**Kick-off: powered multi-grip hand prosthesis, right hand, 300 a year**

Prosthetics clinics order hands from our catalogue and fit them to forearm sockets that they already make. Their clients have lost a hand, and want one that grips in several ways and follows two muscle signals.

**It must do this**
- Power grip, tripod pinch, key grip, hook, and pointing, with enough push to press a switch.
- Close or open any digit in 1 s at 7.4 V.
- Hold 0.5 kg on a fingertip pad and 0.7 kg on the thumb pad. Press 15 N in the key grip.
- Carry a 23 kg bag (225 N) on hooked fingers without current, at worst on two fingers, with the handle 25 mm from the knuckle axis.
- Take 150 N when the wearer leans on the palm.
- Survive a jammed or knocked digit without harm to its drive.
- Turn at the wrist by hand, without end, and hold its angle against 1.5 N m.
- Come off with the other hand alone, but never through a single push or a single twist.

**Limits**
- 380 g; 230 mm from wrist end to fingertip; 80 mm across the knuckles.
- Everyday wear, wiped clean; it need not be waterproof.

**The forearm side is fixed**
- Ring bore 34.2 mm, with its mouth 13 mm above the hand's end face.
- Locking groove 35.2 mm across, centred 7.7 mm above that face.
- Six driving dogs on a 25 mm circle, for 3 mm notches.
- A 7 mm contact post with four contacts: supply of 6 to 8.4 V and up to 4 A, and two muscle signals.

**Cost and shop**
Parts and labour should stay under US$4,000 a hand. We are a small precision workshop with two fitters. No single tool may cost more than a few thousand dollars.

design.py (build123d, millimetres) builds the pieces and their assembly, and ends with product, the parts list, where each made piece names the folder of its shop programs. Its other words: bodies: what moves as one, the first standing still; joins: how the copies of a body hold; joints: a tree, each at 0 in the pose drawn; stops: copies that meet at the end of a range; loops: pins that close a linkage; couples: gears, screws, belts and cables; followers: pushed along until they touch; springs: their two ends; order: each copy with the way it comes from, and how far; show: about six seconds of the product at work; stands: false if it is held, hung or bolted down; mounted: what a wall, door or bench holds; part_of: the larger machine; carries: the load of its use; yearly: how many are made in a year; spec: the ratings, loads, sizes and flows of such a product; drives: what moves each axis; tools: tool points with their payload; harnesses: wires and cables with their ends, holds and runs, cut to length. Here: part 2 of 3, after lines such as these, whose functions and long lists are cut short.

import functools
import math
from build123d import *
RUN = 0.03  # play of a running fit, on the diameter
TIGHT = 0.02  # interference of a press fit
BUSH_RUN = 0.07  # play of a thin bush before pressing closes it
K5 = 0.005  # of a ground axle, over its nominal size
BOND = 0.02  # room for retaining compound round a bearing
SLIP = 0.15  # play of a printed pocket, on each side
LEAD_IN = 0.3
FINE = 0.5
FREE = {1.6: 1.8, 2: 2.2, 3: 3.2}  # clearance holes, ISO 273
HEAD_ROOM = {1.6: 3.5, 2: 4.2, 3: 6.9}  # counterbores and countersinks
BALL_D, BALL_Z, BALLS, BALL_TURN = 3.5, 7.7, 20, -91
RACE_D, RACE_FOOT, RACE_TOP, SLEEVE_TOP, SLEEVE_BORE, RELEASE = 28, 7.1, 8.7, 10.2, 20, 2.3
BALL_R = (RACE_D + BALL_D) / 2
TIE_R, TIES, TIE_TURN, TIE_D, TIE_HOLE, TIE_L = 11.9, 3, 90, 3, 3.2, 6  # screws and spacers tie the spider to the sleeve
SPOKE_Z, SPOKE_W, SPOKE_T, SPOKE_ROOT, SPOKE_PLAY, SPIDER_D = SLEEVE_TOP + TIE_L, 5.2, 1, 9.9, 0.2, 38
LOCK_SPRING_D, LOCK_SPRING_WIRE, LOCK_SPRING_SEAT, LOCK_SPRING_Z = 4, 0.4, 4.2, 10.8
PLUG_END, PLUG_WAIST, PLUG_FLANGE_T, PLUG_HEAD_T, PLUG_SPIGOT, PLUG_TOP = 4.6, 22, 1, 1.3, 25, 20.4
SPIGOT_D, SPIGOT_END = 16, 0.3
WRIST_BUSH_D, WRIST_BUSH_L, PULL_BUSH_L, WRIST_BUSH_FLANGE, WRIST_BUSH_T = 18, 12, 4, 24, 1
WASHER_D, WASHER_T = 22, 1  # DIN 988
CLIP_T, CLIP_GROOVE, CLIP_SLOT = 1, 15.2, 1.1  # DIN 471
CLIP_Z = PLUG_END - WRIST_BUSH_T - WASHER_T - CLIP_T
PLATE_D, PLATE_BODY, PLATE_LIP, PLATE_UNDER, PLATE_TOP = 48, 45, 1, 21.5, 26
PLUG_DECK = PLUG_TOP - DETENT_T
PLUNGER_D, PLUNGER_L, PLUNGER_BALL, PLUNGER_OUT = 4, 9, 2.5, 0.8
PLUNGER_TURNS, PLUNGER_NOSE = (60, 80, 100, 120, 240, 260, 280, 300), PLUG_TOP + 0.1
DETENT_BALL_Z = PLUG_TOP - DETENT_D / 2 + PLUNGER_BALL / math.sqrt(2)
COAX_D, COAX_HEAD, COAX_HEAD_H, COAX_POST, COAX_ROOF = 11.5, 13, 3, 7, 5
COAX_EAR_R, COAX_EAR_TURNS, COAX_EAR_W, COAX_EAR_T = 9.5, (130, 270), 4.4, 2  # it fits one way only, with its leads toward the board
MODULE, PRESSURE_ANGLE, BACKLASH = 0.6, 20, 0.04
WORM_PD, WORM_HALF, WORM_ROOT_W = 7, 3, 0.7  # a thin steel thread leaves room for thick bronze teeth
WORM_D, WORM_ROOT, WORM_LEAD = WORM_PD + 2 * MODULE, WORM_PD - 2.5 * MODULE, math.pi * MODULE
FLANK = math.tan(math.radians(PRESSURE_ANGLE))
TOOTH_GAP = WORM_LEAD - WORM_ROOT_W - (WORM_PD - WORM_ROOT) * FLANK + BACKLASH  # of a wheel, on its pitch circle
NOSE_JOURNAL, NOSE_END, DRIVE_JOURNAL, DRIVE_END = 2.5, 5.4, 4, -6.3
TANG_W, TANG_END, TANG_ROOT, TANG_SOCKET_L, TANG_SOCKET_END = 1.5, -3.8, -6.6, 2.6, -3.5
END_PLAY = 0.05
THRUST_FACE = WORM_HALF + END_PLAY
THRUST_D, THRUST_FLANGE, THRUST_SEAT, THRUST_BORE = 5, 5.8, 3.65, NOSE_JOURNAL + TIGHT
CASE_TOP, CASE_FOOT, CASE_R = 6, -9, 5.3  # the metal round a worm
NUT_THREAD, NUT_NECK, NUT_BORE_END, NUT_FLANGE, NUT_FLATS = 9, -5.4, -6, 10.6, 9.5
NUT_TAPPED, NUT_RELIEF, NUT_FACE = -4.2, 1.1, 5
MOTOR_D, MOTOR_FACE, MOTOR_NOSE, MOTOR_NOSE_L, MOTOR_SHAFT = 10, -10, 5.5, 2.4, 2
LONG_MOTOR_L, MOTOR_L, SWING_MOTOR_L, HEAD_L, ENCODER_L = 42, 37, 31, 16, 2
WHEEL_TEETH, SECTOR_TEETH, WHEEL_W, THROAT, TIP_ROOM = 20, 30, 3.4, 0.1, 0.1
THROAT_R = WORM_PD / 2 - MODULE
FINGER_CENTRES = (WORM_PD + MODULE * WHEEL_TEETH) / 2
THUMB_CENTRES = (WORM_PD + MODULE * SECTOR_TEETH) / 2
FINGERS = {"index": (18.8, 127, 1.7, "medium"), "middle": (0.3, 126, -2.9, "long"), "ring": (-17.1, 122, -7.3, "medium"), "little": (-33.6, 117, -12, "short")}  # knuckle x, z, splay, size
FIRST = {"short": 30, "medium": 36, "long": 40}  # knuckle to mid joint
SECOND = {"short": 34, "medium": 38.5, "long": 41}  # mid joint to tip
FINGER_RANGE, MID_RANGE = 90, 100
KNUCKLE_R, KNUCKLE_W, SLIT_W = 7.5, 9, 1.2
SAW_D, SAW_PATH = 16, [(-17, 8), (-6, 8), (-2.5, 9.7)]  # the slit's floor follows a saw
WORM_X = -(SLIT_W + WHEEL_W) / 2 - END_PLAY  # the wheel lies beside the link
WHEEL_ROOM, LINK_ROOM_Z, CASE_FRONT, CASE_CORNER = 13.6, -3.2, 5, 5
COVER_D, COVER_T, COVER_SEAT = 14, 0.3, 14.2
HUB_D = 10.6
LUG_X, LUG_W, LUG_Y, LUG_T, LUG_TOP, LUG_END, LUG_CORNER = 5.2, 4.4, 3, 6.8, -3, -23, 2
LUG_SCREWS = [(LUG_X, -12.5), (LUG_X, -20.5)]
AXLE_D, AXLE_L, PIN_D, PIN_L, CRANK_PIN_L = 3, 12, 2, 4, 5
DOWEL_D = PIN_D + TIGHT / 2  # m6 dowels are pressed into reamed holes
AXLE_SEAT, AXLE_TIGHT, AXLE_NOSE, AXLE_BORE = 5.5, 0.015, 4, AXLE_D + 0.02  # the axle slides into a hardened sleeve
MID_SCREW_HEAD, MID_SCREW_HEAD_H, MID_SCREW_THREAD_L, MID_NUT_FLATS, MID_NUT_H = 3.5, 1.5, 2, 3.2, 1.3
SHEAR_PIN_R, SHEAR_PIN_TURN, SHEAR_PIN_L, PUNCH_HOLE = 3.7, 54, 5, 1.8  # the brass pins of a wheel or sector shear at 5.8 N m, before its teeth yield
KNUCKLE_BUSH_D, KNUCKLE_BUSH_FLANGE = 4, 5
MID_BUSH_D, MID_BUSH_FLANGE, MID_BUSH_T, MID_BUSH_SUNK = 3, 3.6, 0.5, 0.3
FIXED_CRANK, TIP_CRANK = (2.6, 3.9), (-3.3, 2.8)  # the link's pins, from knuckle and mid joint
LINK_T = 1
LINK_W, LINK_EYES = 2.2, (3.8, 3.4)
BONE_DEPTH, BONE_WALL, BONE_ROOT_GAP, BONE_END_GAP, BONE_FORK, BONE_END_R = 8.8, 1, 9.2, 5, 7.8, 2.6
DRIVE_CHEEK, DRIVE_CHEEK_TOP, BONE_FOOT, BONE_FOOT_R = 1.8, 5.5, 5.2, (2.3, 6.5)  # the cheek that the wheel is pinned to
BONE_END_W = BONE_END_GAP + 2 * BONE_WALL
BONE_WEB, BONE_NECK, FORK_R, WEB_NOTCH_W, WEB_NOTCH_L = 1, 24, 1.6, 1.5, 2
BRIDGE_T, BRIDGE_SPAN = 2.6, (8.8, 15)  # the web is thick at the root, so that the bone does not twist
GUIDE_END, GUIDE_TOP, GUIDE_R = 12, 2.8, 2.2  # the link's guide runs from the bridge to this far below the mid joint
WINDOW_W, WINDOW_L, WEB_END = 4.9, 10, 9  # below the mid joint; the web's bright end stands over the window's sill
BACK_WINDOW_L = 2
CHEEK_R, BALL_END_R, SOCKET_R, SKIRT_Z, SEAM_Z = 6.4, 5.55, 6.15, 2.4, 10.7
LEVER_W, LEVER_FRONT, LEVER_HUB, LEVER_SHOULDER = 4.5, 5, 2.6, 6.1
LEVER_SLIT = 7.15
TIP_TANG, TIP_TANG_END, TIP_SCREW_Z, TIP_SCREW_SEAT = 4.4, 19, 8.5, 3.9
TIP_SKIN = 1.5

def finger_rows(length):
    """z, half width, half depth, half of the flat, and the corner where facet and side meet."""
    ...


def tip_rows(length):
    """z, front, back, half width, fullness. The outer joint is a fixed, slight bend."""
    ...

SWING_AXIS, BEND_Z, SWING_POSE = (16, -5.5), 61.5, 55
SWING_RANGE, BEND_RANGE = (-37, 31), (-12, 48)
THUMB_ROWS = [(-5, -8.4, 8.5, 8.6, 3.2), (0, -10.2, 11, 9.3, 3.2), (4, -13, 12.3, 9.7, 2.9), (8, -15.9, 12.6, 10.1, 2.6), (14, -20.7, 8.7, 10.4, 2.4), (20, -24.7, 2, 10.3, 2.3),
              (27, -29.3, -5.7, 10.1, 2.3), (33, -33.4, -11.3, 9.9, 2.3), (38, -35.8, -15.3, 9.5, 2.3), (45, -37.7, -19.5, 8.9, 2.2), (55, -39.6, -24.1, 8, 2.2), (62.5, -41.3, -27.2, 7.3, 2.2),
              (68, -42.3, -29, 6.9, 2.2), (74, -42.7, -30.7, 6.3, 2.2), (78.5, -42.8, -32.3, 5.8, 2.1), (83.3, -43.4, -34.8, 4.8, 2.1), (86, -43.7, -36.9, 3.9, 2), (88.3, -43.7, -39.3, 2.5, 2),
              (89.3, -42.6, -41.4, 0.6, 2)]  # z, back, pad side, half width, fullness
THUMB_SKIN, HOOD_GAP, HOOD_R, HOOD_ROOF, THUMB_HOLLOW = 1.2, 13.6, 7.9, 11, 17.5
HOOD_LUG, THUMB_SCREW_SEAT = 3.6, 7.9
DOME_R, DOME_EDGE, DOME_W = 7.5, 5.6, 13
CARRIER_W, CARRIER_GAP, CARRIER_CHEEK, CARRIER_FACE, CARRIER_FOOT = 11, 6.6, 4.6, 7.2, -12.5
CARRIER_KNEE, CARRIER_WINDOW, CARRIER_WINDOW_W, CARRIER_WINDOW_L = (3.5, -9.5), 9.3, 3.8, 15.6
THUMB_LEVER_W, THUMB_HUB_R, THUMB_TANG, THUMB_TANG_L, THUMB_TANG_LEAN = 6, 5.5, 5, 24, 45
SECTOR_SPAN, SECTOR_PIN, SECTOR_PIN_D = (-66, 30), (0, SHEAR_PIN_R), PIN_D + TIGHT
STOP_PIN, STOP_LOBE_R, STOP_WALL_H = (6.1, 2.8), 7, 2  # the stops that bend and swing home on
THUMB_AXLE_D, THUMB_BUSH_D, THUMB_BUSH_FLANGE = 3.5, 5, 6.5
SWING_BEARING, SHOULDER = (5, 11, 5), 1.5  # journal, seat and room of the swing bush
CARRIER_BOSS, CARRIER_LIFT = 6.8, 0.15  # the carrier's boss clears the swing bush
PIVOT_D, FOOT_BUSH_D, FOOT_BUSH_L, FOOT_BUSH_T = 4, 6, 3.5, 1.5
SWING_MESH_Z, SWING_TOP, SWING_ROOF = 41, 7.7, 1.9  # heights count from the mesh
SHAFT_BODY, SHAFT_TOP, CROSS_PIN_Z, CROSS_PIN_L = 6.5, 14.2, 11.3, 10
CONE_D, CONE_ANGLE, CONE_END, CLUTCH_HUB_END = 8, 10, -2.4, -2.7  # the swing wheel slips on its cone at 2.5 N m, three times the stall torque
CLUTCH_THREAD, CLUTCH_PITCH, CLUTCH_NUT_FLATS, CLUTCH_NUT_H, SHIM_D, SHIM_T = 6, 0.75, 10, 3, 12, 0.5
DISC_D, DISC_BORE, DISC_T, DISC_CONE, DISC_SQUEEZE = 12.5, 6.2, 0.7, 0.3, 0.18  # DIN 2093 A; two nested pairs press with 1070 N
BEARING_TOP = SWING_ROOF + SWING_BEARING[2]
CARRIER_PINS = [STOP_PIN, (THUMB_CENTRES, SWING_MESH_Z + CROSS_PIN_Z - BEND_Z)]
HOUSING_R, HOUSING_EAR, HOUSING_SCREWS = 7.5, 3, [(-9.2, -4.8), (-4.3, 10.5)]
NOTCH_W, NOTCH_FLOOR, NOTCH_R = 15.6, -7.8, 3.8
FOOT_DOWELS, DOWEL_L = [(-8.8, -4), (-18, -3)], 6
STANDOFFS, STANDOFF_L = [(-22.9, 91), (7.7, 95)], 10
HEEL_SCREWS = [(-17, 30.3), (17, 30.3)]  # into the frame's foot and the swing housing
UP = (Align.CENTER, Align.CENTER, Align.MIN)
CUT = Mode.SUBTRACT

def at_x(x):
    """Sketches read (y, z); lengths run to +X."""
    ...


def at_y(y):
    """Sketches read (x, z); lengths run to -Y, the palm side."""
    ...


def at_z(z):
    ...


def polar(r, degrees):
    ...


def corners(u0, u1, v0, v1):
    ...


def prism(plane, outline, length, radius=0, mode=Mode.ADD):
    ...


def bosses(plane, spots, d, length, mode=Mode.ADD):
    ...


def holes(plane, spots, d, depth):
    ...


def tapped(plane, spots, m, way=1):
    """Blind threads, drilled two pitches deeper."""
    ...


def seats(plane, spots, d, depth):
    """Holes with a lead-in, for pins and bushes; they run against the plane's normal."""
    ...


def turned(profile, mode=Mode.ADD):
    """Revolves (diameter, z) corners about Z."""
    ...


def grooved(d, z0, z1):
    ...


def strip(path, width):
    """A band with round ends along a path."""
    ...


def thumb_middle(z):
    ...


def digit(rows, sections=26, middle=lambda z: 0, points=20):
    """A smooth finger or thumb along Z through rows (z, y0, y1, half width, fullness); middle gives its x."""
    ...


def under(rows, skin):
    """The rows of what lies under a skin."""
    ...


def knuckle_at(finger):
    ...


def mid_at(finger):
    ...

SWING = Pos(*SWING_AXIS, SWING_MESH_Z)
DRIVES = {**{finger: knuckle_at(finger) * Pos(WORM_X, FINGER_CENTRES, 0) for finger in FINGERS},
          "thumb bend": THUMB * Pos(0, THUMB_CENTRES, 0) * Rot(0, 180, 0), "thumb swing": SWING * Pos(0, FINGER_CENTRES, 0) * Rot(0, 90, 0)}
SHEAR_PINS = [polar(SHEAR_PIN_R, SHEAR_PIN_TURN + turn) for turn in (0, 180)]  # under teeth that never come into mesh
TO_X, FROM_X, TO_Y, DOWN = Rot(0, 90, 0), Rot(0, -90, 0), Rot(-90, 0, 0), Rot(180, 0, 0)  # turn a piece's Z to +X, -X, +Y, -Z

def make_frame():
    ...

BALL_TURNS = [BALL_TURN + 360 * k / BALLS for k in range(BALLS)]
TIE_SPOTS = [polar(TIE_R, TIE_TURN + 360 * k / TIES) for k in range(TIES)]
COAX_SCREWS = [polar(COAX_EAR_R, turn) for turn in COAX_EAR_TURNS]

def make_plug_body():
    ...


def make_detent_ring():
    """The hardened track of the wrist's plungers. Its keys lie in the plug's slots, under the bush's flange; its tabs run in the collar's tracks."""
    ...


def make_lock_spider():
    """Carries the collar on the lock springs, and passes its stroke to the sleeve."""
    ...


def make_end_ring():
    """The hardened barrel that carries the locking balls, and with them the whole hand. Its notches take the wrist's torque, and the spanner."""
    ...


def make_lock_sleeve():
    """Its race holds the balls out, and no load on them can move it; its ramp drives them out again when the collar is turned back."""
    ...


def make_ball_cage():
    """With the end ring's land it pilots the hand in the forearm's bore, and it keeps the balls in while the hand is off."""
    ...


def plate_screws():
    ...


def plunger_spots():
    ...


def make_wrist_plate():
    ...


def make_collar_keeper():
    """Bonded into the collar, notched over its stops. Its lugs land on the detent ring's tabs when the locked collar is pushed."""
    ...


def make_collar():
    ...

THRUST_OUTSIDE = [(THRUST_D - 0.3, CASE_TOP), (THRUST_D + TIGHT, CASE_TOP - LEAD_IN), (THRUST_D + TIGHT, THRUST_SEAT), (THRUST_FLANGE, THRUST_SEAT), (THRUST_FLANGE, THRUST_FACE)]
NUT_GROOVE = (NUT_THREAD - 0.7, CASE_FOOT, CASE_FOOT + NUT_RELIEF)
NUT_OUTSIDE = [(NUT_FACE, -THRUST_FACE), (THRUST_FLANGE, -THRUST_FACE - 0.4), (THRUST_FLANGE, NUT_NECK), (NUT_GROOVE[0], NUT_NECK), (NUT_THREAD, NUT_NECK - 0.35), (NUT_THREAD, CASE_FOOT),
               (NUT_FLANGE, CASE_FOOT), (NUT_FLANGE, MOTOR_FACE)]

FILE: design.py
def worm_bore():
    """The room for worm, thrust bush and motor nut in a housing."""
    with BuildPart() as bore:
        turned([(0, CASE_FOOT), (NUT_THREAD, CASE_FOOT), (NUT_THREAD, NUT_TAPPED), (NUT_THREAD - FINE, NUT_TAPPED), (NUT_THREAD - FINE, THRUST_SEAT), (THRUST_D, THRUST_SEAT), (THRUST_D, 15), (0, 15)])
    return bore.part


def make_worm():
    nose, drive = NOSE_JOURNAL - RUN, DRIVE_JOURNAL - RUN
    deep = (WORM_D - WORM_ROOT) / 2 + 0.1
    with BuildPart() as groove:
        with BuildLine():
            Helix(WORM_LEAD, WORM_LEAD, WORM_PD / 2)
        with BuildSketch(Plane.XZ):
            Polygon(*[(WORM_ROOT / 2 + r, side * (WORM_ROOT_W / 2 + r * FLANK)) for r, side in ((0, -1), (deep, -1), (deep, 1), (0, 1))], align=None)
        sweep(is_frenet=True)
    with BuildPart() as worm:
        turned([(0, DRIVE_END), (drive - 2 * LEAD_IN, DRIVE_END), (drive, DRIVE_END + LEAD_IN), (drive, -WORM_HALF), (WORM_D, -WORM_HALF), (WORM_D, WORM_HALF), (nose, WORM_HALF),
                (nose, NOSE_END - LEAD_IN), (nose - 2 * LEAD_IN, NOSE_END), (0, NOSE_END)])
        for turn in range(-3, 3):
            add(Pos(0, 0, turn * WORM_LEAD) * Rot(0, 0, -90) * groove.part, mode=CUT)
        with BuildSketch(at_z(DRIVE_END)):  # the motor's tang slides in a closed socket, so the journal stays a full round
            SlotOverall(TANG_SOCKET_L, TANG_W)
        extrude(amount=TANG_SOCKET_END - DRIVE_END, mode=CUT)
    return worm.part


def make_thrust_bush():
    with BuildPart() as bush:
        turned([*THRUST_OUTSIDE, (THRUST_BORE, THRUST_FACE), (THRUST_BORE, CASE_TOP)])
    return bush.part


def make_motor_nut():
    """Takes the gearhead's threaded nose, and is the worm's second bearing and thrust face."""
    threaded, core = NUT_BORE_END - NUT_RELIEF, MOTOR_NOSE - FINE
    with BuildPart() as nut:
        turned([*NUT_OUTSIDE, (MOTOR_NOSE, MOTOR_FACE), (MOTOR_NOSE, threaded), (core, threaded), (core, NUT_BORE_END), (DRIVE_JOURNAL, NUT_BORE_END), (DRIVE_JOURNAL, -THRUST_FACE)])
        grooved(*NUT_GROOVE)
        Box(NUT_FLATS, 20, 30, mode=Mode.INTERSECT)
    return nut.part


def wheel_d(teeth):
    return MODULE * (teeth + 2) + 2 * THROAT


def flank_point(teeth, z, r, side):
    """The point of a wheel's flank, in the plane z, that the worm's thread touches at the radius r."""
    pitch, screw, depth = MODULE * teeth / 2, MODULE / 2, math.sqrt(r**2 - z**2)
    across = screw * math.asin(z / r) + side * (TOOTH_GAP / 2 - (r - WORM_PD / 2) * FLANK)
    along = (depth - WORM_PD / 2) / (screw * z / r**2 + side * FLANK * depth / r)
    return Vector(pitch + WORM_PD / 2 - depth, along).rotate(Axis.Z, math.degrees((across - along) / pitch))


@functools.cache
def toothed(teeth):
    """A throated rim of hard-drawn CuSn8, as a hob of the worm's own size leaves it: the flanks wrap the right-handed thread and touch it along a line."""
    centres = (WORM_PD + MODULE * teeth) / 2
    radii = [(WORM_D + (WORM_ROOT - WORM_D) * k / 3) / 2 for k in range(4)]
    with BuildPart() as gap:
        for z in (-WHEEL_W / 2, 0, WHEEL_W / 2):
            with BuildSketch(at_z(z)):
                with BuildLine():
                    a, b = Spline(*[flank_point(teeth, z, r, -1) for r in radii]), Spline(*[flank_point(teeth, z, r, 1) for r in radii])
                    foot = (a @ 0 + b @ 0) / 2
                    down = 4 / 3 * (foot.normalized() * (centres - WORM_D / 2 - TIP_ROOM) - foot)
                    Bezier(a @ 0, a @ 0 + down, b @ 0 + down, b @ 0)  # the root runs straight across
                    Line(a @ 1, b @ 1)
                make_face()
        loft()
    with BuildPart() as rim:
        Cylinder(wheel_d(teeth) / 2, WHEEL_W)
        Torus(centres, THROAT_R, mode=CUT)
        with PolarLocations(0, teeth, 180 / teeth):
            add(gap.part, mode=CUT)
    return rim.part


def make_finger_wheel():
    hub, pins = BONE_ROOT_GAP / 2 + WORM_X, [(z, y) for y, z in SHEAR_PINS]
    with BuildPart() as wheel:
        add(toothed(WHEEL_TEETH))
        turned(corners(0, HUB_D, WHEEL_W / 2, hub))
        holes(at_z(-WHEEL_W), [(0, 0)], AXLE_D + RUN, 10)
        holes(at_z(hub), pins, PIN_D, DRIVE_CHEEK - SHEAR_PIN_L)
        holes(at_z(hub), pins, PUNCH_HOLE, -10)  # a punch drives a sheared stub out
    return wheel.part


def cone_at(z):
    return CONE_D - 2 * (WHEEL_W / 2 - z) * math.tan(math.radians(CONE_ANGLE)), z


def make_swing_wheel():
    with BuildPart() as wheel:
        add(toothed(WHEEL_TEETH))
        turned(corners(0, HUB_D, CLUTCH_HUB_END, -WHEEL_W / 2))
        turned([(0, CLUTCH_HUB_END), cone_at(CLUTCH_HUB_END), cone_at(WHEEL_W / 2), (0, WHEEL_W / 2)], CUT)
    return wheel.part


def make_thumb_sector():
    with BuildPart() as sector:
        add(toothed(SECTOR_TEETH))
        with BuildSketch():
            Circle(THUMB_HUB_R)
            Polygon((0, 0), polar(15, SECTOR_SPAN[0]), polar(15, sum(SECTOR_SPAN) / 2), polar(15, SECTOR_SPAN[1]), align=None)
        extrude(amount=WHEEL_W, both=True, mode=Mode.INTERSECT)
        holes(at_z(-WHEEL_W), [(0, 0)], THUMB_AXLE_D + RUN, 10)
        holes(at_z(-WHEEL_W), [SECTOR_PIN], PIN_D, 10)
    return sector.part


def make_sector_pin():
    """The thumb's fuse: it shears at both faces of the sector."""
    return make_pin(SECTOR_PIN_D, THUMB_LEVER_W)


# ================================================================ fingers
def make_knuckle_block():
    side, back, bulge = KNUCKLE_W / 2, FINGER_CENTRES + CASE_R, WORM_X - CASE_R
    with BuildPart() as block:
        with BuildSketch(at_z(CASE_FOOT)) as case:  # the worm's case
            Polygon((side, LUG_Y), (side, back), (bulge, back), (bulge, CASE_FRONT), (-side, CASE_FRONT), (-side, LUG_Y), align=None)
            fillet(case.vertices().group_by(Axis.Y)[-1], CASE_CORNER)
        extrude(amount=CASE_TOP - CASE_FOOT)
        with BuildSketch(at_y(LUG_Y)) as lug:
            Polygon(*corners(LUG_X - LUG_W / 2, LUG_X + LUG_W / 2, LUG_END, LUG_TOP), align=None)
            fillet(lug.vertices().group_by(Axis.Y)[0], LUG_CORNER)
        extrude(amount=-LUG_T)
        holes(at_y(LUG_Y), LUG_SCREWS, FREE[2], -LUG_T)
        extrude(at_x(side) * strip([(0, 0), (0, 10)], COVER_SEAT), 5, mode=CUT)  # room for the finger's cheeks
        holes(at_x(-side), [(0, 0)], COVER_SEAT, -5)  # above it, the case's front is the stop that the finger homes on
        with BuildSketch(at_x(-side)):
            Circle(KNUCKLE_R)
            Polygon(*corners(0, CASE_FRONT, -KNUCKLE_R, 0), align=None)
        extrude(amount=KNUCKLE_W)
        holes(at_x(-side), [(0, 0)], COVER_SEAT, COVER_T)
        holes(at_x(-side), [(0, 0)], WHEEL_ROOM, side - SLIT_W / 2)
        with BuildSketch(at_x(-SLIT_W / 2)):
            Circle(WHEEL_ROOM / 2)
            Polygon(*corners(-10, 10, -10, LINK_ROOM_Z), align=None, mode=CUT)
            add(strip(SAW_PATH, SAW_D))
        extrude(amount=SLIT_W, mode=CUT)
        add(Pos(WORM_X, FINGER_CENTRES, 0) * worm_bore(), mode=CUT)
        holes(at_x(side), [(0, 0)], AXLE_SEAT, -side)
        seats(at_x(side), [FIXED_CRANK], PIN_D, side)
    return block.part


AXLE_SLEEVE = [(AXLE_NOSE, -SLIT_W / 2), (AXLE_NOSE, SLIT_W / 2), (AXLE_SEAT - 0.2, SLIT_W / 2), (AXLE_SEAT + AXLE_TIGHT, SLIT_W / 2 + 0.1),
               (AXLE_SEAT + AXLE_TIGHT, BONE_ROOT_GAP / 2 - END_PLAY)]


def make_axle_sleeve():
    """Spreads the axle's load over the block's cheek. Its nose carries the axle right up to the wheel, and its ends take the finger's side thrust."""
    with BuildPart() as sleeve:
        turned([(AXLE_BORE, AXLE_SLEEVE[0][1]), *AXLE_SLEEVE, (AXLE_BORE, AXLE_SLEEVE[-1][1])])
    return sleeve.part


def make_gear_cover():
    with BuildPart() as cover:
        with BuildSketch():
            Circle(COVER_D / 2)
            Circle(HUB_D / 2 + 2 * SLIP, mode=CUT)
            Polygon((0, 0), polar(12, -38), polar(12, 38), align=None, mode=CUT)  # the worm passes here
        extrude(amount=COVER_T)
    return cover.part


def bone_side(length, out=0):
    """One side of the bone's gap, seen from the palm and moved outward."""
    return [(BONE_ROOT_GAP / 2 + out, -10), (BONE_ROOT_GAP / 2 + out, BONE_FORK), (BONE_END_GAP / 2 + out, BONE_NECK), (BONE_END_GAP / 2 + out, length + 10)]


def both(right, left):
    return right + [(-x, z) for x, z in reversed(left)]


def bone_envelope(length, play=0):
    half, end, heel = BONE_DEPTH / 2 + play, BONE_END_R + play, CASE_FRONT + play  # the open finger's heel stands on the worm's case
    wall, cheek = bone_side(length, BONE_WALL + play), BONE_ROOT_GAP / 2 + DRIVE_CHEEK + play
    with BuildPart() as envelope:
        with BuildSketch(at_x(0)) as side:
            with BuildLine():
                Polyline((-end, length), (-half, length - WEB_END), (-half, -BONE_FOOT - play), (heel, -BONE_FOOT - play), (heel, CASE_TOP + play), (end, length))
                ThreePointArc((end, length), (0, length + end), (-end, length))
            make_face()
            for corner, r in zip(side.vertices().group_by(Axis.Y)[0].sort_by(Axis.X), BONE_FOOT_R):
                fillet(side.vertices().sort_by_distance(corner)[0], r + play)
        extrude(amount=10, both=True)
        prism(at_y(10), both(wall, [(cheek, -10), (cheek, DRIVE_CHEEK_TOP), *wall[2:]]), 20, mode=Mode.INTERSECT)
    return envelope.part


def guide_floor(length):
    """The ends (y, z) of the line that the guide's slit is sawn down to: from the bridge to the web's end."""
    return [(BRIDGE_T - BONE_DEPTH / 2, BRIDGE_SPAN[1]), (BONE_WEB - BONE_DEPTH / 2, length - WEB_END)]

def make_finger_bone(size):
    """A channel, open to the back, that carries the torque from the wheel to the mid joint. One cheek rides on the wheel, the other on a bush.

    Its middle is solid but for a slit that guides the link on both sides, so that a push on the back of the fingertip cannot buckle it.
    """
    length = FIRST[size]
    channel, guide, floor = both(bone_side(length), bone_side(length)), (BRIDGE_SPAN[1], length - GUIDE_END), guide_floor(length)
    mouth = SLIT_W / 2 + LEAD_IN
    with BuildPart() as gap:
        prism(at_y(10), channel, 10 - GUIDE_TOP)
        with BuildSketch(at_y(GUIDE_TOP)) as bays:  # the guide stands between them
            Polygon(*channel, align=None)
            Polygon(*corners(-10, 10, *guide), align=None, mode=CUT)
            fillet([v for v in bays.vertices() if round(v.Y, 2) in guide], GUIDE_R)
        extrude(amount=10)
        prism(at_x(-SLIT_W / 2), [*floor, *[(GUIDE_TOP, z) for _, z in reversed(floor)]], SLIT_W)
        prism(at_z(0), [(-mouth, GUIDE_TOP), (0, GUIDE_TOP - mouth), (mouth, GUIDE_TOP)], length)  # leads the link in
        prism(at_y(BONE_WEB - BONE_DEPTH / 2), corners(-10, 10, 0, length - WEB_END), 10, mode=CUT)
        prism(at_y(BRIDGE_T - BONE_DEPTH / 2), corners(-10, 10, 0, BRIDGE_SPAN[1]), 10, mode=CUT)
        prism(at_y(0), corners(-BONE_ROOT_GAP / 2, BONE_ROOT_GAP / 2, -10, BRIDGE_SPAN[0]), 10, FORK_R)
        extrude(at_y(0) * strip([(0, length), (0, length - WEB_END - WEB_NOTCH_L)], WEB_NOTCH_W), 10)  # the link dips into the web
    with BuildPart() as bone:
        add(bone_envelope(length))
        add(gap.part, mode=CUT)
        holes(at_x(0), [(0, 0)], KNUCKLE_BUSH_D, 10)
        holes(at_x(0), [(0, 0)], AXLE_D + RUN, -10)
        holes(at_x(0), SHEAR_PINS, DOWEL_D, -10)
        holes(at_x(-10), [(0, length)], PIN_D + RUN, 20)
    return bone.part


def make_finger_shell(size):
    length, gap, hem = FIRST[size], KNUCKLE_W + 0.4, CASE_TOP + 0.7
    with BuildPart() as shell:
        for z, half, depth, flat, (cx, cy) in finger_rows(length):
            with BuildSketch(at_z(z)) as section:
                with BuildLine():
                    for s in (1, -1):
                        Polyline((-s * cx, -s * cy), (-s * flat, -s * depth), (s * flat, -s * depth), (s * cx, -s * cy))
                        ThreePointArc((s * cx, -s * cy), (s * half, 0), (s * cx, s * cy))
                make_face()
                fillet(section.vertices(), 2)
        loft()
        with Locations((0, 0, length)):
            Sphere(BALL_END_R, rotation=(0, 0, 90))
        with BuildSketch(at_x(0)):  # the cheeks are round about the axle
            Polygon((-10, -10), (10, -10), (10, 0), polar(CHEEK_R - 0.01, 200), (-10, 8), align=None)
            Circle(CHEEK_R, mode=CUT)
            Polygon(*corners(CASE_FRONT - 0.2, 10, -10, hem), align=None)  # and pass the worm's case
        extrude(amount=10, both=True, mode=CUT)
        for turn in (0, -FINGER_RANGE / 2):  # and the corners of the palm's notch
            prism(Plane.XZ.rotated((turn, 0, 0)).offset(-60), corners(0.1 - NOTCH_W / 2, NOTCH_W / 2 - 0.1, NOTCH_FLOOR + 0.5, length + 15), 120, NOTCH_R + 0.4, Mode.INTERSECT)
        with BuildSketch(at_x(0)):  # fork over the knuckle
            Circle(KNUCKLE_R + 0.2)
            Polygon((-10, -10), (10, -10), (10, hem), (0, hem), (0, 3.4), (-10, 3.4), align=None)
        extrude(amount=gap / 2, both=True, mode=CUT)
        add(bone_envelope(length, SLIP), mode=CUT)
        inner = BONE_ROOT_GAP / 2 + SLIP
        prism(at_z(DRIVE_CHEEK_TOP), corners(-inner - DRIVE_CHEEK, inner + BONE_WALL, -BONE_DEPTH / 2 - SLIP, CASE_FRONT + SLIP), -15, mode=CUT)
        extrude(at_x(0) * strip([(0, -10), (0, 0)], KNUCKLE_BUSH_FLANGE + 2 * SLIP), AXLE_L / 2 + SLIP, mode=CUT)  # the cheeks keep axle and drive pins in
        lever, sill, back_sill = LEVER_FRONT + SLIP, length - WINDOW_L, length - BACK_WINDOW_L  # the shell slides on over the tip lever
        way_in = [(-10, sill), (-lever, sill), (-lever, 0), (LEVER_HUB + SLIP, 0), (LEVER_HUB + SLIP, back_sill), (10, back_sill), (10, length + 10), (-10, length + 10)]
        prism(at_x(-WINDOW_W / 2), way_in, WINDOW_W, mode=CUT)
        holes(at_x(0), [(0, length)], MID_SCREW_HEAD + 0.2, -10)  # the mid screw's head and nut keep the shell on
        with BuildSketch(at_x(0)), Locations((0, length)):
            RegularPolygon(MID_NUT_FLATS / 2, 6, major_radius=False)  # holds the nut while the screw is tightened
        extrude(amount=10, mode=CUT)
    return shell.part


def link_span(size):
    """The link's length, and its direction in the open finger."""
    dy, dz = TIP_CRANK[0] - FIXED_CRANK[0], FIRST[size] + TIP_CRANK[1] - FIXED_CRANK[1]
    return math.hypot(dy, dz), math.degrees(math.atan2(dz, dy))


def make_link(size):
    """It pulls the tip shut and pushes it open. The slits of knuckle, bone and tip lever keep it straight."""
    eyes = [(0, 0), (link_span(size)[0], 0)]
    with BuildPart() as link:
        with BuildSketch() as flat:
            add(strip(eyes, LINK_W))
            for eye, d in zip(eyes, LINK_EYES):
                with Locations(eye):
                    Circle(d / 2)
            fillet([v for v in flat.vertices() if abs(abs(v.Y) - LINK_W / 2) < 0.01], 2)
        extrude(amount=LINK_T)
        holes(at_z(0), eyes, PIN_D + RUN, LINK_T)
    return link.part


def make_tip_lever():
    with BuildPart() as lever:
        with BuildSketch(at_x(0)) as side:
            for centre, r in (((0, 0), LEVER_HUB), (TIP_CRANK, LEVER_FRONT + TIP_CRANK[0])):
                with Locations(centre):
                    Circle(r)
            make_hull()
            Polygon(*corners(-LEVER_FRONT, 0, TIP_CRANK[1], LEVER_SHOULDER), align=None)
            Polygon(*corners(-TIP_TANG / 2, TIP_TANG / 2, 0, TIP_TANG_END), align=None)
            chamfer(side.vertices().group_by(Axis.Y)[-1], 0.6)
            fillet(side.vertices().sort_by_distance((-TIP_TANG / 2, LEVER_SHOULDER, 0))[0], 1.6)
        extrude(amount=LEVER_W / 2, both=True)
        prism(at_x(-SLIT_W / 2), corners(-10, 10, -10, LEVER_SLIT), SLIT_W, mode=CUT)
        holes(at_x(-5), [(0, 0)], MID_BUSH_D, 10)
        for face in (1, -1):
            holes(at_x(face * LEVER_W / 2), [(0, 0)], MID_BUSH_FLANGE + 0.2, -face * MID_BUSH_SUNK)
        holes(at_x(-5), [TIP_CRANK], PIN_D, 10)
        holes(at_y(5), [(0, TIP_SCREW_Z)], 1.6, 10)
    return lever.part


@functools.cache
def tip_body(size):
    return digit(tip_rows(SECOND[size]))


@functools.cache
def tip_stub(size):
    return digit(under(tip_rows(SECOND[size])[:-2], TIP_SKIN), 12)


def make_tip_core(size):
    slot, tang = LEVER_W / 2 + 0.1, TIP_TANG / 2
    with BuildPart() as arch:  # closes over the first segment's end as the finger bends
        with BuildSketch(Plane.XZ):
            with BuildLine():
                ThreePointArc((0, -SOCKET_R), polar(SOCKET_R, -45), (SOCKET_R, 0))
                Polyline((SOCKET_R, 0), (SOCKET_R + 0.5, 10), (0, 10), (0, -SOCKET_R))
            make_face()
        revolve(axis=Axis.Z)
    with BuildPart() as core:
        add(tip_body(size))
        prism(at_z(SKIRT_Z), corners(-10, 10, -10, 10), SEAM_Z - SKIRT_Z, mode=Mode.INTERSECT)
        add(tip_stub(size))
        add(Rot(180 - MID_RANGE, 0, 0) * Rot(0, 0, -90) * arch.part, mode=CUT)
        pocket = [(-10, 0), (-10, LEVER_SHOULDER), (-tang - 1.7, LEVER_SHOULDER), (-tang - 0.2, LEVER_SHOULDER + 1.2), (-tang - 0.2, TIP_TANG_END + 0.5), (tang, TIP_TANG_END + 0.5), (tang, 0)]
        prism(at_x(-slot), pocket, 2 * slot, mode=CUT)
        holes(at_y(0), [(0, TIP_SCREW_Z)], FREE[1.6], -10)
        holes(at_y(TIP_SCREW_SEAT), [(0, TIP_SCREW_Z)], HEAD_ROOM[1.6] - 0.2, -10)
    return core.part


def make_tip_cover(size):
    with BuildPart() as cover:
        add(tip_body(size))
        split(bisect_by=at_z(SEAM_Z))
        add(tip_stub(size), mode=CUT)
    return cover.part


# ================================================================ bushes
BUSHES = {"Knuckle bush": (AXLE_D + BUSH_RUN, KNUCKLE_BUSH_D, BONE_WALL, KNUCKLE_BUSH_FLANGE, (AXLE_L - BONE_ROOT_GAP) / 2 - BONE_WALL),
          "Mid bush": (PIN_D + BUSH_RUN, MID_BUSH_D, (LEVER_W - SLIT_W) / 2 - MID_BUSH_SUNK, MID_BUSH_FLANGE, MID_BUSH_T),
          "Thumb bush": (THUMB_AXLE_D + BUSH_RUN, THUMB_BUSH_D, (CARRIER_W - CARRIER_GAP) / 2, THUMB_BUSH_FLANGE, (HOOD_GAP - CARRIER_W) / 2 - 2 * SLIP),
          "Foot bush": (PIVOT_D + TIGHT, FOOT_BUSH_D, FOOT_BUSH_L, WHEEL_ROOM - 2 * TIGHT, FOOT_BUSH_T)}  # bore, seat and its length, flange and its thickness


def bush_outside(name):
    _, d, length, flange, thick = BUSHES[name]
    return [(d - 0.2, 0), (d + TIGHT, 0.2), (d + TIGHT, length), (flange, length), (flange, length + thick)]


def make_bush(name):
    """Pressed in up to its flange. The foot bush's flange is also the pilot that centres the swing housing on the wrist plate."""
    bore, outside = BUSHES[name][0], bush_outside(name)
    with BuildPart() as bush:
        turned([(bore, 0), *outside, (bore, outside[-1][1])])
    return bush.part


# ================================================================ thumb
def make_swing_housing():
    foot, back, ear, seat = PLATE_TOP - SWING_MESH_Z, FINGER_CENTRES + CASE_R, HOUSING_SCREWS[0], SWING_BEARING[1] + BOND
    with BuildPart() as housing:
        with BuildSketch(at_z(foot)) as plan:
            Polygon(*corners(CASE_FOOT, CASE_TOP, ear[1], back), align=None)
            fillet(plan.vertices(), 1)
            Circle(HOUSING_R)
            add(strip([ear, (0, HOUSING_EAR - HOUSING_R + 0.1)], 2 * HOUSING_EAR))
            Polygon(Vector(ear) + polar(HOUSING_EAR, 158), (0, 0), polar(HOUSING_R, 20), (CASE_TOP, 6.4), (CASE_FOOT, 3.6), align=None)
        extrude(amount=CASE_R - foot)
        bosses(at_z(0), [(0, 0)], 2 * HOUSING_R, SWING_TOP + STOP_WALL_H)
        with BuildSketch(at_z(SWING_TOP)):  # the wall that is left stops the carrier at both ends of its swing
            Circle(CARRIER_W / 2 + 2 * SLIP)
            for end in SWING_RANGE:
                Rectangle(CARRIER_W, 10, rotation=90 - SWING_POSE - end, align=(Align.CENTER, Align.MAX))
        extrude(amount=STOP_WALL_H, mode=CUT)
        turned([(0, foot), (WHEEL_ROOM + 2 * LEAD_IN, foot), (WHEEL_ROOM, foot + LEAD_IN), (WHEEL_ROOM, SWING_ROOF), (seat + 2 * LEAD_IN, SWING_ROOF), (seat, SWING_ROOF + LEAD_IN),
                (seat, BEARING_TOP), (0, BEARING_TOP)], CUT)
        holes(at_z(0), [(0, 0)], SWING_BEARING[1] - SHOULDER, SWING_TOP)
        add(Pos(0, FINGER_CENTRES, 0) * TO_X * worm_bore(), mode=CUT)
        tapped(at_z(foot), HOUSING_SCREWS, 3)
        tapped(at_y(back), [(HEEL_SCREWS[1][0] - SWING_AXIS[0], HEEL_SCREWS[1][1] - SWING_MESH_Z)], 2)
    return housing.part


SHAFT_END, SHAFT_SHOULDER = PLATE_TOP - FOOT_BUSH_L - SWING_MESH_Z, PLATE_TOP + FOOT_BUSH_T + END_PLAY - SWING_MESH_Z
SHAFT_PIVOT, SHAFT_HEAD = PIVOT_D - RUN, SWING_BEARING[0] - TIGHT  # the head runs in the swing bush and carries the carrier
DISC_PAIR = 2 * DISC_T + DISC_CONE - DISC_SQUEEZE
DISC_Z = CLUTCH_HUB_END - SHIM_T - DISC_PAIR  # where the pairs' rims meet
CLUTCH_NUT_Z = DISC_Z - DISC_PAIR - SHIM_T
SHAFT_THREAD = (SHAFT_SHOULDER, CLUTCH_NUT_Z + 1.2)
SHAFT_WAIST = [(CLUTCH_THREAD - 2 * LEAD_IN, SHAFT_SHOULDER), (CLUTCH_THREAD, SHAFT_SHOULDER + LEAD_IN), (CLUTCH_THREAD, CONE_END), cone_at(CONE_END), cone_at(WHEEL_W / 2)]


def make_swing_shaft():
    """Disc springs press the wheel onto its cone; two nuts set them against a torque gauge, and lock each other."""
    with BuildPart() as shaft:
        turned([(0, SHAFT_END), (SHAFT_PIVOT - 2 * LEAD_IN, SHAFT_END), (SHAFT_PIVOT, SHAFT_END + LEAD_IN), (SHAFT_PIVOT, SHAFT_SHOULDER), *SHAFT_WAIST, (SHAFT_BODY, WHEEL_W / 2), (SHAFT_BODY, SWING_ROOF),
                (SHAFT_HEAD, SWING_ROOF), (SHAFT_HEAD, SHAFT_TOP - LEAD_IN), (SHAFT_HEAD - 2 * LEAD_IN, SHAFT_TOP), (0, SHAFT_TOP)])
        holes(at_x(-5), [(0, CROSS_PIN_Z)], PIN_D, 10)
    return shaft.part


SWING_BUSH_BORE, SWING_BUSH_FACE = SHAFT_HEAD + RUN, SWING_ROOF + END_PLAY
SWING_BUSH_OUTSIDE = [(SWING_BEARING[1] - 2 * LEAD_IN, BEARING_TOP), (SWING_BEARING[1], BEARING_TOP - LEAD_IN), (SWING_BEARING[1], SWING_BUSH_FACE)]


def make_swing_bush():
    """Takes the thumb's overhung load and the worm's push. Its face keeps the shaft down by the collar."""
    with BuildPart() as bush:
        turned([(SWING_BUSH_BORE, BEARING_TOP), *SWING_BUSH_OUTSIDE, (SWING_BUSH_BORE + 2 * LEAD_IN, SWING_BUSH_FACE), (SWING_BUSH_BORE, SWING_BUSH_FACE + LEAD_IN)])
    return bush.part


def make_thumb_carrier():
    half, back = CARRIER_W / 2, THUMB_CENTRES + CARRIER_W / 2
    with BuildPart() as carrier:
        with BuildSketch(at_x(-half)) as side:
            Polygon((0, CARRIER_CHEEK), polar(CARRIER_CHEEK, 225), CARRIER_KNEE, (CARRIER_FACE, CARRIER_KNEE[1] - 0.5), (CARRIER_FACE, CARRIER_FOOT), (back, CARRIER_FOOT), (back, -CASE_FOOT),
                    (CARRIER_FACE, -CASE_FOOT), (CARRIER_FACE, CARRIER_CHEEK), align=None)
            fillet([v for v in side.vertices() if abs(v.X - CARRIER_FACE) < 0.01 and CARRIER_FOOT < v.Y < -CASE_FOOT], 2.1)
            Circle(CARRIER_CHEEK)
        extrude(amount=CARRIER_W)
        with BuildSketch(at_z(CARRIER_FOOT)):  # round about the swing axis
            Polygon(*corners(-10, 10, THUMB_CENTRES, 25), align=None)
            with Locations((0, THUMB_CENTRES)):
                Circle(half, mode=CUT)
        extrude(amount=30, mode=CUT)
        bosses(at_z(CARRIER_FOOT), [(0, THUMB_CENTRES)], CARRIER_BOSS, SWING_MESH_Z + BEARING_TOP + CARRIER_LIFT - BEND_Z - CARRIER_FOOT)
        prism(at_x(-CARRIER_GAP / 2), corners(-10, CARRIER_FACE, -20, 20), CARRIER_GAP, mode=CUT)
        with BuildSketch(at_y(CARRIER_WINDOW)):
            SlotOverall(CARRIER_WINDOW_L, CARRIER_WINDOW_W, rotation=90)
        extrude(amount=5, mode=CUT)
        add(Pos(0, THUMB_CENTRES, 0) * Rot(0, 180, 0) * worm_bore(), mode=CUT)
        holes(at_x(-half), [(0, 0)], THUMB_BUSH_D, CARRIER_W)
        holes(at_x(-half), CARRIER_PINS, PIN_D, CARRIER_W)
    return carrier.part


def make_carrier_cover():
    with BuildPart() as cover:
        with BuildSketch(Plane.XY.rotated((6, 0, 0))):
            with BuildLine():
                ThreePointArc((-DOME_W / 2, -DOME_EDGE), (0, -DOME_R), (DOME_W / 2, -DOME_EDGE))
                inside = [(DOME_W / 2, -DOME_EDGE), (DOME_W / 2, -CARRIER_CHEEK - 0.05), (CARRIER_GAP / 2, -CARRIER_CHEEK - 0.05), (CARRIER_GAP / 2, -THUMB_HUB_R - 0.4)]
                Polyline(*inside, *[(-x, y) for x, y in reversed(inside)])
            make_face()
        revolve(axis=Axis.X, revolution_arc=90)
        for x in (-CARRIER_W / 2 - SLIP, CARRIER_GAP / 2):
            prism(at_x(x), [(0, 0), polar(CARRIER_CHEEK + 0.06, 225), (CARRIER_KNEE[0] - 0.08, CARRIER_KNEE[1])], (CARRIER_W - CARRIER_GAP) / 2 + SLIP, mode=CUT)
    return cover.part


def thumb_tang(play=0):
    with BuildSketch() as tang:
        Polygon(*corners(THUMB_HUB_R - THUMB_TANG - play, THUMB_HUB_R + play, 0, THUMB_TANG_L + 3 * play), align=None)
        chamfer(tang.vertices().group_by(Axis.Y)[-1], 0.8)
    return Rot(0, 0, THUMB_TANG_LEAN) * tang.sketch


def make_thumb_lever():
    """The lobes on its cheeks meet the carrier's stop pins when the thumb is wide open."""
    lobe = math.degrees(math.atan2(STOP_PIN[1], STOP_PIN[0]) - math.asin(PIN_D / 2 / math.hypot(*STOP_PIN))) - BEND_RANGE[1]
    with BuildPart() as lever:
        with BuildSketch(at_x(0)) as side:
            Circle(THUMB_HUB_R)
            add(thumb_tang())
            fillet(side.vertices().sort_by_distance((*polar(THUMB_HUB_R, 90 + THUMB_TANG_LEAN), 0))[0], 2)
            Polygon((0, 0), polar(THUMB_HUB_R - 0.5, lobe - 38), polar(STOP_LOBE_R, lobe - 12), polar(STOP_LOBE_R, lobe), align=None)
            fillet([side.vertices().sort_by_distance((*polar(THUMB_HUB_R, lobe - turn), 0))[0] for turn in (0, 30)], 0.8)
        extrude(amount=THUMB_LEVER_W / 2, both=True)
        bosses(at_x(RUN - CARRIER_GAP / 2), [(0, 0)], THUMB_BUSH_D, CARRIER_GAP - 2 * RUN)
        with BuildSketch(at_x(0)):
            Polygon(*corners(-10, 10, -10, THUMB_HUB_R + 0.3), rotation=THUMB_TANG_LEAN, align=None)
        extrude(amount=WHEEL_W / 2 + 0.05, both=True, mode=CUT)
        holes(at_x(-5), [(0, 0)], THUMB_AXLE_D - TIGHT, 10)
        holes(at_x(-5), [SECTOR_PIN], PIN_D, 10)
    return lever.part


def make_thumb_axle():
    end = HOOD_GAP / 2
    with BuildPart() as axle:
        Cylinder((THUMB_AXLE_D + K5) / 2, HOOD_GAP)
        chamfer(axle.edges().filter_by(GeomType.CIRCLE), 0.2)
        tapped(at_z(end), [(0, 0)], 1.6, -1)
        tapped(at_z(-end), [(0, 0)], 1.6)
    return axle.part


@functools.cache
def thumb_body(skin=0):
    return digit(under(THUMB_ROWS[:-2], skin) if skin else THUMB_ROWS, 40, thumb_middle)


@functools.cache
def thumb_hem():
    """What is cut from the thumb's foot: it ends in a lug at each end of the axle."""
    with BuildPart() as room:
        with BuildSketch(at_x(0)) as hem:
            Polygon(*corners(-20, 20, -10, 0), align=None)
            Circle(HOOD_LUG, mode=CUT)
            fillet([v for v in hem.vertices() if abs(abs(v.X) - HOOD_LUG) < 0.01], 4)
        extrude(amount=15, both=True)
        bosses(at_x(-15), [(0, 0)], FREE[1.6], 30)
        for side in (1, -1):
            bosses(at_x(side * THUMB_SCREW_SEAT), [(0, 0)], HEAD_ROOM[1.6] + 0.3, side * 7)
    return room.part


@functools.cache
def thumb_hood():
    """The room in the thumb's root, which sits over the carrier like a hood."""
    with BuildPart() as room:
        with BuildSketch(at_x(0)):
            Circle(HOOD_R)
            Polygon(polar(HOOD_R - 0.1, 135), (0, HOOD_ROOF), (30, HOOD_ROOF + 4.5), (30, -9), (0, -8), align=None)
        extrude(amount=HOOD_GAP / 2, both=True)
        column = Plane.XY.rotated((-BEND_RANGE[0], 0, 0))
        extrude(column * strip([(0, THUMB_CENTRES), (0, 40)], HOOD_GAP), 40)
    return room.part


def make_thumb_core():
    with BuildPart() as core:
        add(thumb_body(THUMB_SKIN))
        add(thumb_hem(), mode=CUT)
        add(thumb_hood(), mode=CUT)
        extrude(at_x(0) * thumb_tang(0.1), THUMB_LEVER_W / 2 + 0.1, both=True, mode=CUT)
        add(digit(under(THUMB_ROWS[4:13], THUMB_SKIN + 2.2), 14, thumb_middle).split(at_z(THUMB_HOLLOW)), mode=CUT)  # the powder leaves through the tang's pocket
    return core.part


def make_thumb_sleeve():
    with BuildPart() as sleeve:
        add(thumb_body())
        add(thumb_hem(), mode=CUT)
        add(thumb_hood(), mode=CUT)
        add(thumb_body(THUMB_SKIN), mode=CUT)
    return sleeve.part


# ================================================================ bought parts
def make_gearmotor(length):
    end = MOTOR_FACE - length
    seams = [(d, z + dz) for z in (MOTOR_FACE - HEAD_L, end + ENCODER_L) for d, dz in ((MOTOR_D, 0.2), (MOTOR_D - 0.4, 0), (MOTOR_D, -0.2))]
    with BuildPart() as motor:
        turned([(0, MOTOR_FACE - 2), (MOTOR_SHAFT + RUN, MOTOR_FACE - 2), (MOTOR_SHAFT + RUN, MOTOR_FACE + MOTOR_NOSE_L), (MOTOR_NOSE, MOTOR_FACE + MOTOR_NOSE_L), (MOTOR_NOSE, MOTOR_FACE),
                (MOTOR_D, MOTOR_FACE), *seams, (MOTOR_D, end + 0.5), (MOTOR_D - 1, end), (0, end)])
    return motor.part


def make_motor_shaft():
    with BuildPart() as shaft:
        bosses(at_z(MOTOR_FACE - 2), [(0, 0)], MOTOR_SHAFT, TANG_END - MOTOR_FACE + 2)
        for side in (1, -1):
            prism(at_z(TANG_ROOT), corners(-2, 2, side * (TANG_W - RUN) / 2, side * 2), 5, mode=CUT)
    return shaft.part


def make_pin(d, length):
    with BuildPart() as pin:
        Cylinder(d / 2, length, align=UP)
        chamfer(pin.edges().filter_by(GeomType.CIRCLE), d / 10)
    return pin.part


def make_coiled_pin(d, length):
    with BuildPart() as pin:
        add(make_pin(d, length))
        holes(at_z(0), [(0, 0)], d / 2, length)
    return pin.part


def make_spring_pin(length):
    with BuildPart() as pin:
        turned([(PIN_D - 0.8, 0), (PIN_D - 0.4, 0), (PIN_D, -0.35), (PIN_D, 0.35 - length), (PIN_D - 0.4, -length), (PIN_D - 0.8, -length)])
        prism(at_z(0), corners(-0.12, 0.12, -PIN_D, 0), -length, mode=CUT)
    return pin.part


def hex_socket(top, flats, depth):
    prism(at_z(top), [polar(flats / math.sqrt(3), 60 * k) for k in range(6)], -depth, mode=CUT)


def make_cap_screw(m, length):
    head, tip = {1.6: 3, 2: 3.8}[m], 0.12 * m
    with BuildPart() as screw:
        turned([(0, -length), (m - 2 * tip, -length), (m, tip - length), (m, 0), (head, 0), (head, 0.9 * m), (head - 0.3, m), (0, m)])
        hex_socket(m, 1.5, 0.55 * m)
    return screw.part


def make_shoulder_screw():
    end = -BONE_END_W - MID_SCREW_THREAD_L
    with BuildPart() as screw:
        turned([(0, end), (1.2, end), (1.6, end + 0.2), (1.6, -BONE_END_W), (PIN_D, -BONE_END_W), (PIN_D, 0), (MID_SCREW_HEAD, 0), (MID_SCREW_HEAD, MID_SCREW_HEAD_H - 0.2),
                (MID_SCREW_HEAD - 0.4, MID_SCREW_HEAD_H), (0, MID_SCREW_HEAD_H)])
        hex_socket(MID_SCREW_HEAD_H, 1.5, 0.9)
    return screw.part


def make_nut(m, flats, height):
    with BuildPart() as nut:
        with BuildSketch():
            RegularPolygon(flats / 2, 6, major_radius=False)
        extrude(amount=height)
        turned([(m, 0), (flats - 0.1, 0), (1.5 * flats, height / 2), (flats - 0.1, height), (m, height)], Mode.INTERSECT)
    return nut.part


def make_disc_spring():
    rise = DISC_CONE - DISC_SQUEEZE
    with BuildPart() as disc:
        turned([(DISC_D, 0), (DISC_D, DISC_T), (DISC_BORE, rise + DISC_T), (DISC_BORE, rise)])
    return disc.part


def make_sunk_screw(m, length):
    with BuildPart() as screw:
        turned([(0, -length), (0.8 * m, -length), (m, 0.1 * m - length), (m, -0.62 * m), (2.24 * m, 0), (0, 0)])
        hex_socket(0, 2, 1.3)
    return screw.part


def make_sleeve(bore, d, length):
    with BuildPart() as sleeve:
        turned(corners(bore, d, 0, length))
    return sleeve.part


def make_standoff():
    with BuildPart() as standoff:
        prism(at_z(0), [polar(4 / math.sqrt(3), 30 + 60 * k) for k in range(6)], STANDOFF_L)
        holes(at_z(STANDOFF_L), [(0, 0)], 2, -4)
        turned([(0, 0), (1.5, 0), (1.5, -0.6), (2, -0.6), (2, -2.75), (1.5, -3), (0, -3)])
    return standoff.part


def make_ball(d, z=0):
    with BuildPart() as ball:
        with Locations((0, 0, z)):
            Sphere(d / 2)
    return ball.part


def make_plunger():
    with BuildPart() as plunger:
        turned([(0, -PLUNGER_L), (PLUNGER_D - 0.6, -PLUNGER_L), (PLUNGER_D, 0.3 - PLUNGER_L), (PLUNGER_D, -0.3), (PLUNGER_D - 0.6, 0), (PLUNGER_BALL - 0.06, 0), (PLUNGER_BALL - 0.06, -0.15),
                (PLUNGER_BALL + 0.1, -0.15), (PLUNGER_BALL + 0.1, -0.6 * PLUNGER_L), (0, -0.6 * PLUNGER_L)])
        prism(at_z(-PLUNGER_L), corners(-3, 3, -0.3, 0.3), 0.7, mode=CUT)
    return plunger.part


def make_wrist_bush(length):
    end = WRIST_BUSH_T - length
    with BuildPart() as bush:
        turned([(SPIGOT_D, end), (WRIST_BUSH_D - 0.9, end), (WRIST_BUSH_D, end + 0.8), (WRIST_BUSH_D, 0), (WRIST_BUSH_FLANGE, 0), (WRIST_BUSH_FLANGE, WRIST_BUSH_T),
                (SPIGOT_D + 2 * LEAD_IN, WRIST_BUSH_T), (SPIGOT_D, WRIST_BUSH_T - LEAD_IN)])
    return bush.part


def make_circlip():
    with BuildPart() as clip:
        with BuildSketch():
            with Locations((0, 0.45)):
                Circle(CLIP_GROOVE / 2 + 1.75)
            Polygon(*corners(-5, 5, -12, -4), align=None)
            Circle(CLIP_GROOVE / 2 + 3.7, mode=Mode.INTERSECT)
            Circle(CLIP_GROOVE / 2, mode=CUT)
            Polygon(*corners(-1.65, 1.65, -13, 0), align=None, mode=CUT)
            with Locations((-3.35, -9), (3.35, -9)):
                Circle(0.85, mode=CUT)
        extrude(amount=CLIP_T)
    return clip.part


def make_coax_socket():
    body, end = COAX_D - 2 * RUN, 3 - PLATE_TOP
    with BuildPart() as socket:
        turned([(0, COAX_HEAD_H), (COAX_HEAD, COAX_HEAD_H), (COAX_HEAD, 0), (body, 0), (body, end), (COAX_POST + 2, end), (COAX_POST, end + 1), (COAX_POST, -COAX_ROOF), (0, -COAX_ROOF)])
        for screw in COAX_SCREWS:
            extrude(strip([(0, 0), screw], COAX_EAR_W), COAX_EAR_T)
        holes(at_z(0), COAX_SCREWS, FREE[2], COAX_EAR_T)
    return socket.part


# ================================================================ assembly
if __name__ == "__main__":
    knuckles, mids, drives = [knuckle_at(f) for f in FINGERS], [mid_at(f) for f in FINGERS], list(DRIVES.values())
    worms = drives[:5] + [drives[5] * Rot(0, 0, WHEEL_TEETH * (90 - SWING_POSE))]
    swing_turn = SWING * Rot(0, 0, 90 - SWING_POSE)
    plungers = [Pos(*spot, PLUNGER_NOSE) * DOWN for spot in plunger_spots()]

    def copies(places, piece):
        return [place * piece for place in places]

    def sized(size, where, make):
        return copies([where(f) for f in FINGERS if FINGERS[f][3] == size], make(size))

    def link_at(finger):
        return knuckle_at(finger) * at_x(-LINK_T / 2).location * Pos(*FIXED_CRANK) * Rot(0, 0, link_span(FINGERS[finger][3])[1])

    def across(places, x, spots=((0, 0),)):
        return [place * Pos(x, *spot) * TO_X for place in places for spot in spots]

    def both_sides(places, x):
        return [place * Pos(side * x, 0, 0) * turn for place in places for side, turn in ((1, TO_X), (-1, FROM_X))]

    def behind(spots, y):
        return [Pos(x, y, z) * TO_Y for x, z in spots]

    def standing(spots, z):
        return [Pos(x, y, z) for x, y in spots]

    assembly = Compound(children=[
        Location() * make_plug_body(),  # Plug body-1
        Location() * make_ball_cage(),  # Ball cage-1
        *copies(standing([polar(BALL_R, turn) for turn in BALL_TURNS], BALL_Z), make_ball(BALL_D)),  # Locking ball
        Location() * make_end_ring(),  # End ring-1
        Location() * make_lock_sleeve(),  # Lock sleeve-1
        *copies(standing(TIE_SPOTS, LOCK_SPRING_Z), make_sleeve(LOCK_SPRING_D - 2 * LOCK_SPRING_WIRE, LOCK_SPRING_D, SPOKE_Z - LOCK_SPRING_Z)),  # Lock spring
        *copies(standing(TIE_SPOTS, SLEEVE_TOP), make_sleeve(1.7, TIE_D, TIE_L)),  # Collar spacer
        *copies(standing(TIE_SPOTS, SPOKE_Z + SPOKE_T), make_cap_screw(1.6, 10)),  # Collar screw
        Pos(0, 0, SPOKE_Z) * make_lock_spider(),  # Lock spider-1
        Pos(0, 0, PLUG_DECK) * make_detent_ring(),  # Detent ring-1
        Pos(0, 0, PLUG_TOP) * make_wrist_bush(WRIST_BUSH_L),  # Wrist bush-1
        Pos(0, 0, PLUG_END) * DOWN * make_wrist_bush(PULL_BUSH_L),  # Pull bush-1
        Pos(0, 0, CLIP_Z + CLIP_T) * make_sleeve(SPIGOT_D, WASHER_D, WASHER_T),  # Thrust washer-1
        Location() * make_wrist_plate(),  # Wrist plate-1
        Pos(0, 0, CLIP_Z) * make_circlip(),  # Circlip-1
        *copies(plungers, make_plunger()),  # Ball plunger
        *copies(plungers, make_ball(PLUNGER_BALL, PLUNGER_NOSE - DETENT_BALL_Z)),  # Plunger ball
        Pos(0, 0, PLATE_TOP) * make_coax_socket(),  # Coaxial socket-1
        *copies(standing(COAX_SCREWS, PLATE_TOP + COAX_EAR_T), make_cap_screw(2, 6)),  # Socket screw
        Location() * make_collar(),  # Knurled collar-1
        Location() * make_collar_keeper(),  # Collar keeper-1
        Location() * make_frame(),  # Frame-1
        *copies(standing(FOOT_DOWELS, PLATE_TOP - DOWEL_L / 2), make_pin(DOWEL_D, DOWEL_L)),  # Frame dowel
        *copies([Pos(*spot, PLATE_UNDER + 0.09) * DOWN for spot in plate_screws()], make_sunk_screw(3, 10)),  # Wrist screw
        *copies(drives[:3], make_gearmotor(LONG_MOTOR_L)),  # Long gearmotor
        *copies(worms[:3], make_motor_shaft()),  # Long gearmotor shaft
        *copies(drives[3:5], make_gearmotor(MOTOR_L)),  # Short gearmotor
        *copies(worms[3:5], make_motor_shaft()),  # Short gearmotor shaft
        drives[5] * make_gearmotor(SWING_MOTOR_L),  # Swing gearmotor-1
        worms[5] * make_motor_shaft(),  # Swing gearmotor shaft-1
        *copies(drives, make_motor_nut()),  # Motor nut
        *copies(worms, make_worm()),  # Worm
        *copies(drives, make_thrust_bush()),  # Thrust bush
        *copies(knuckles, make_knuckle_block()),  # Knuckle block
        *copies([place * screw for place in knuckles for screw in behind(LUG_SCREWS, LUG_Y + LUG_T)], make_cap_screw(2, 10)),  # Finger screw
        *copies([place * Pos(WORM_X, 0, 0) * FROM_X for place in knuckles], make_finger_wheel()),  # Finger worm wheel
        *copies([place * at_x(-KNUCKLE_W / 2).location for place in knuckles], make_gear_cover()),  # Gear cover
        *copies(across(knuckles, -AXLE_L / 2), make_pin(AXLE_D, AXLE_L)),  # Knuckle axle
        *copies(across(knuckles, 0), make_axle_sleeve()),  # Axle sleeve
        *copies(across(knuckles, BONE_ROOT_GAP / 2), make_bush("Knuckle bush")),  # Knuckle bush
        *copies(across(knuckles, -BONE_ROOT_GAP / 2 - DRIVE_CHEEK, SHEAR_PINS), make_pin(DOWEL_D, SHEAR_PIN_L)),  # Drive pin
        *copies(across(knuckles, KNUCKLE_W / 2 - CRANK_PIN_L - 0.1, [FIXED_CRANK]), make_pin(DOWEL_D, CRANK_PIN_L)),  # Crank pin
        *sized("short", knuckle_at, make_finger_bone),  # Short bone
        *sized("medium", knuckle_at, make_finger_bone),  # Medium bone
        *sized("long", knuckle_at, make_finger_bone),  # Long bone
        *sized("short", knuckle_at, make_finger_shell),  # Short finger shell
        *sized("medium", knuckle_at, make_finger_shell),  # Medium finger shell
        *sized("long", knuckle_at, make_finger_shell),  # Long finger shell
        *sized("short", link_at, make_link),  # Short link
        *sized("medium", link_at, make_link),  # Medium link
        *sized("long", link_at, make_link),  # Long link
        *copies(mids, make_tip_lever()),  # Tip lever
        *copies(both_sides(mids, SLIT_W / 2), make_bush("Mid bush")),  # Mid bush
        *copies([place * Pos(-BONE_END_W / 2, 0, 0) * FROM_X for place in mids], make_shoulder_screw()),  # Mid screw
        *copies([place * at_x(BONE_END_W / 2).location for place in mids], make_nut(1.6, MID_NUT_FLATS, MID_NUT_H)),  # Mid nut
        *copies(across(mids, -PIN_L / 2, [TIP_CRANK]), make_coiled_pin(PIN_D, PIN_L)),  # Link pin
        *sized("short", mid_at, make_tip_core),  # Short tip core
        *sized("medium", mid_at, make_tip_core),  # Medium tip core
        *sized("long", mid_at, make_tip_core),  # Long tip core
        *sized("short", mid_at, make_tip_cover),  # Short tip cover
        *sized("medium", mid_at, make_tip_cover),  # Medium tip cover
        *sized("long", mid_at, make_tip_cover),  # Long tip cover
        *copies([place * Pos(0, TIP_SCREW_SEAT, TIP_SCREW_Z) * TO_Y for place in mids], make_cap_screw(1.6, 5)),  # Tip screw
        SWING * make_swing_housing(),  # Swing housing-1
        swing_turn * make_swing_shaft(),  # Swing shaft-1
        swing_turn * make_swing_wheel(),  # Swing worm wheel-1
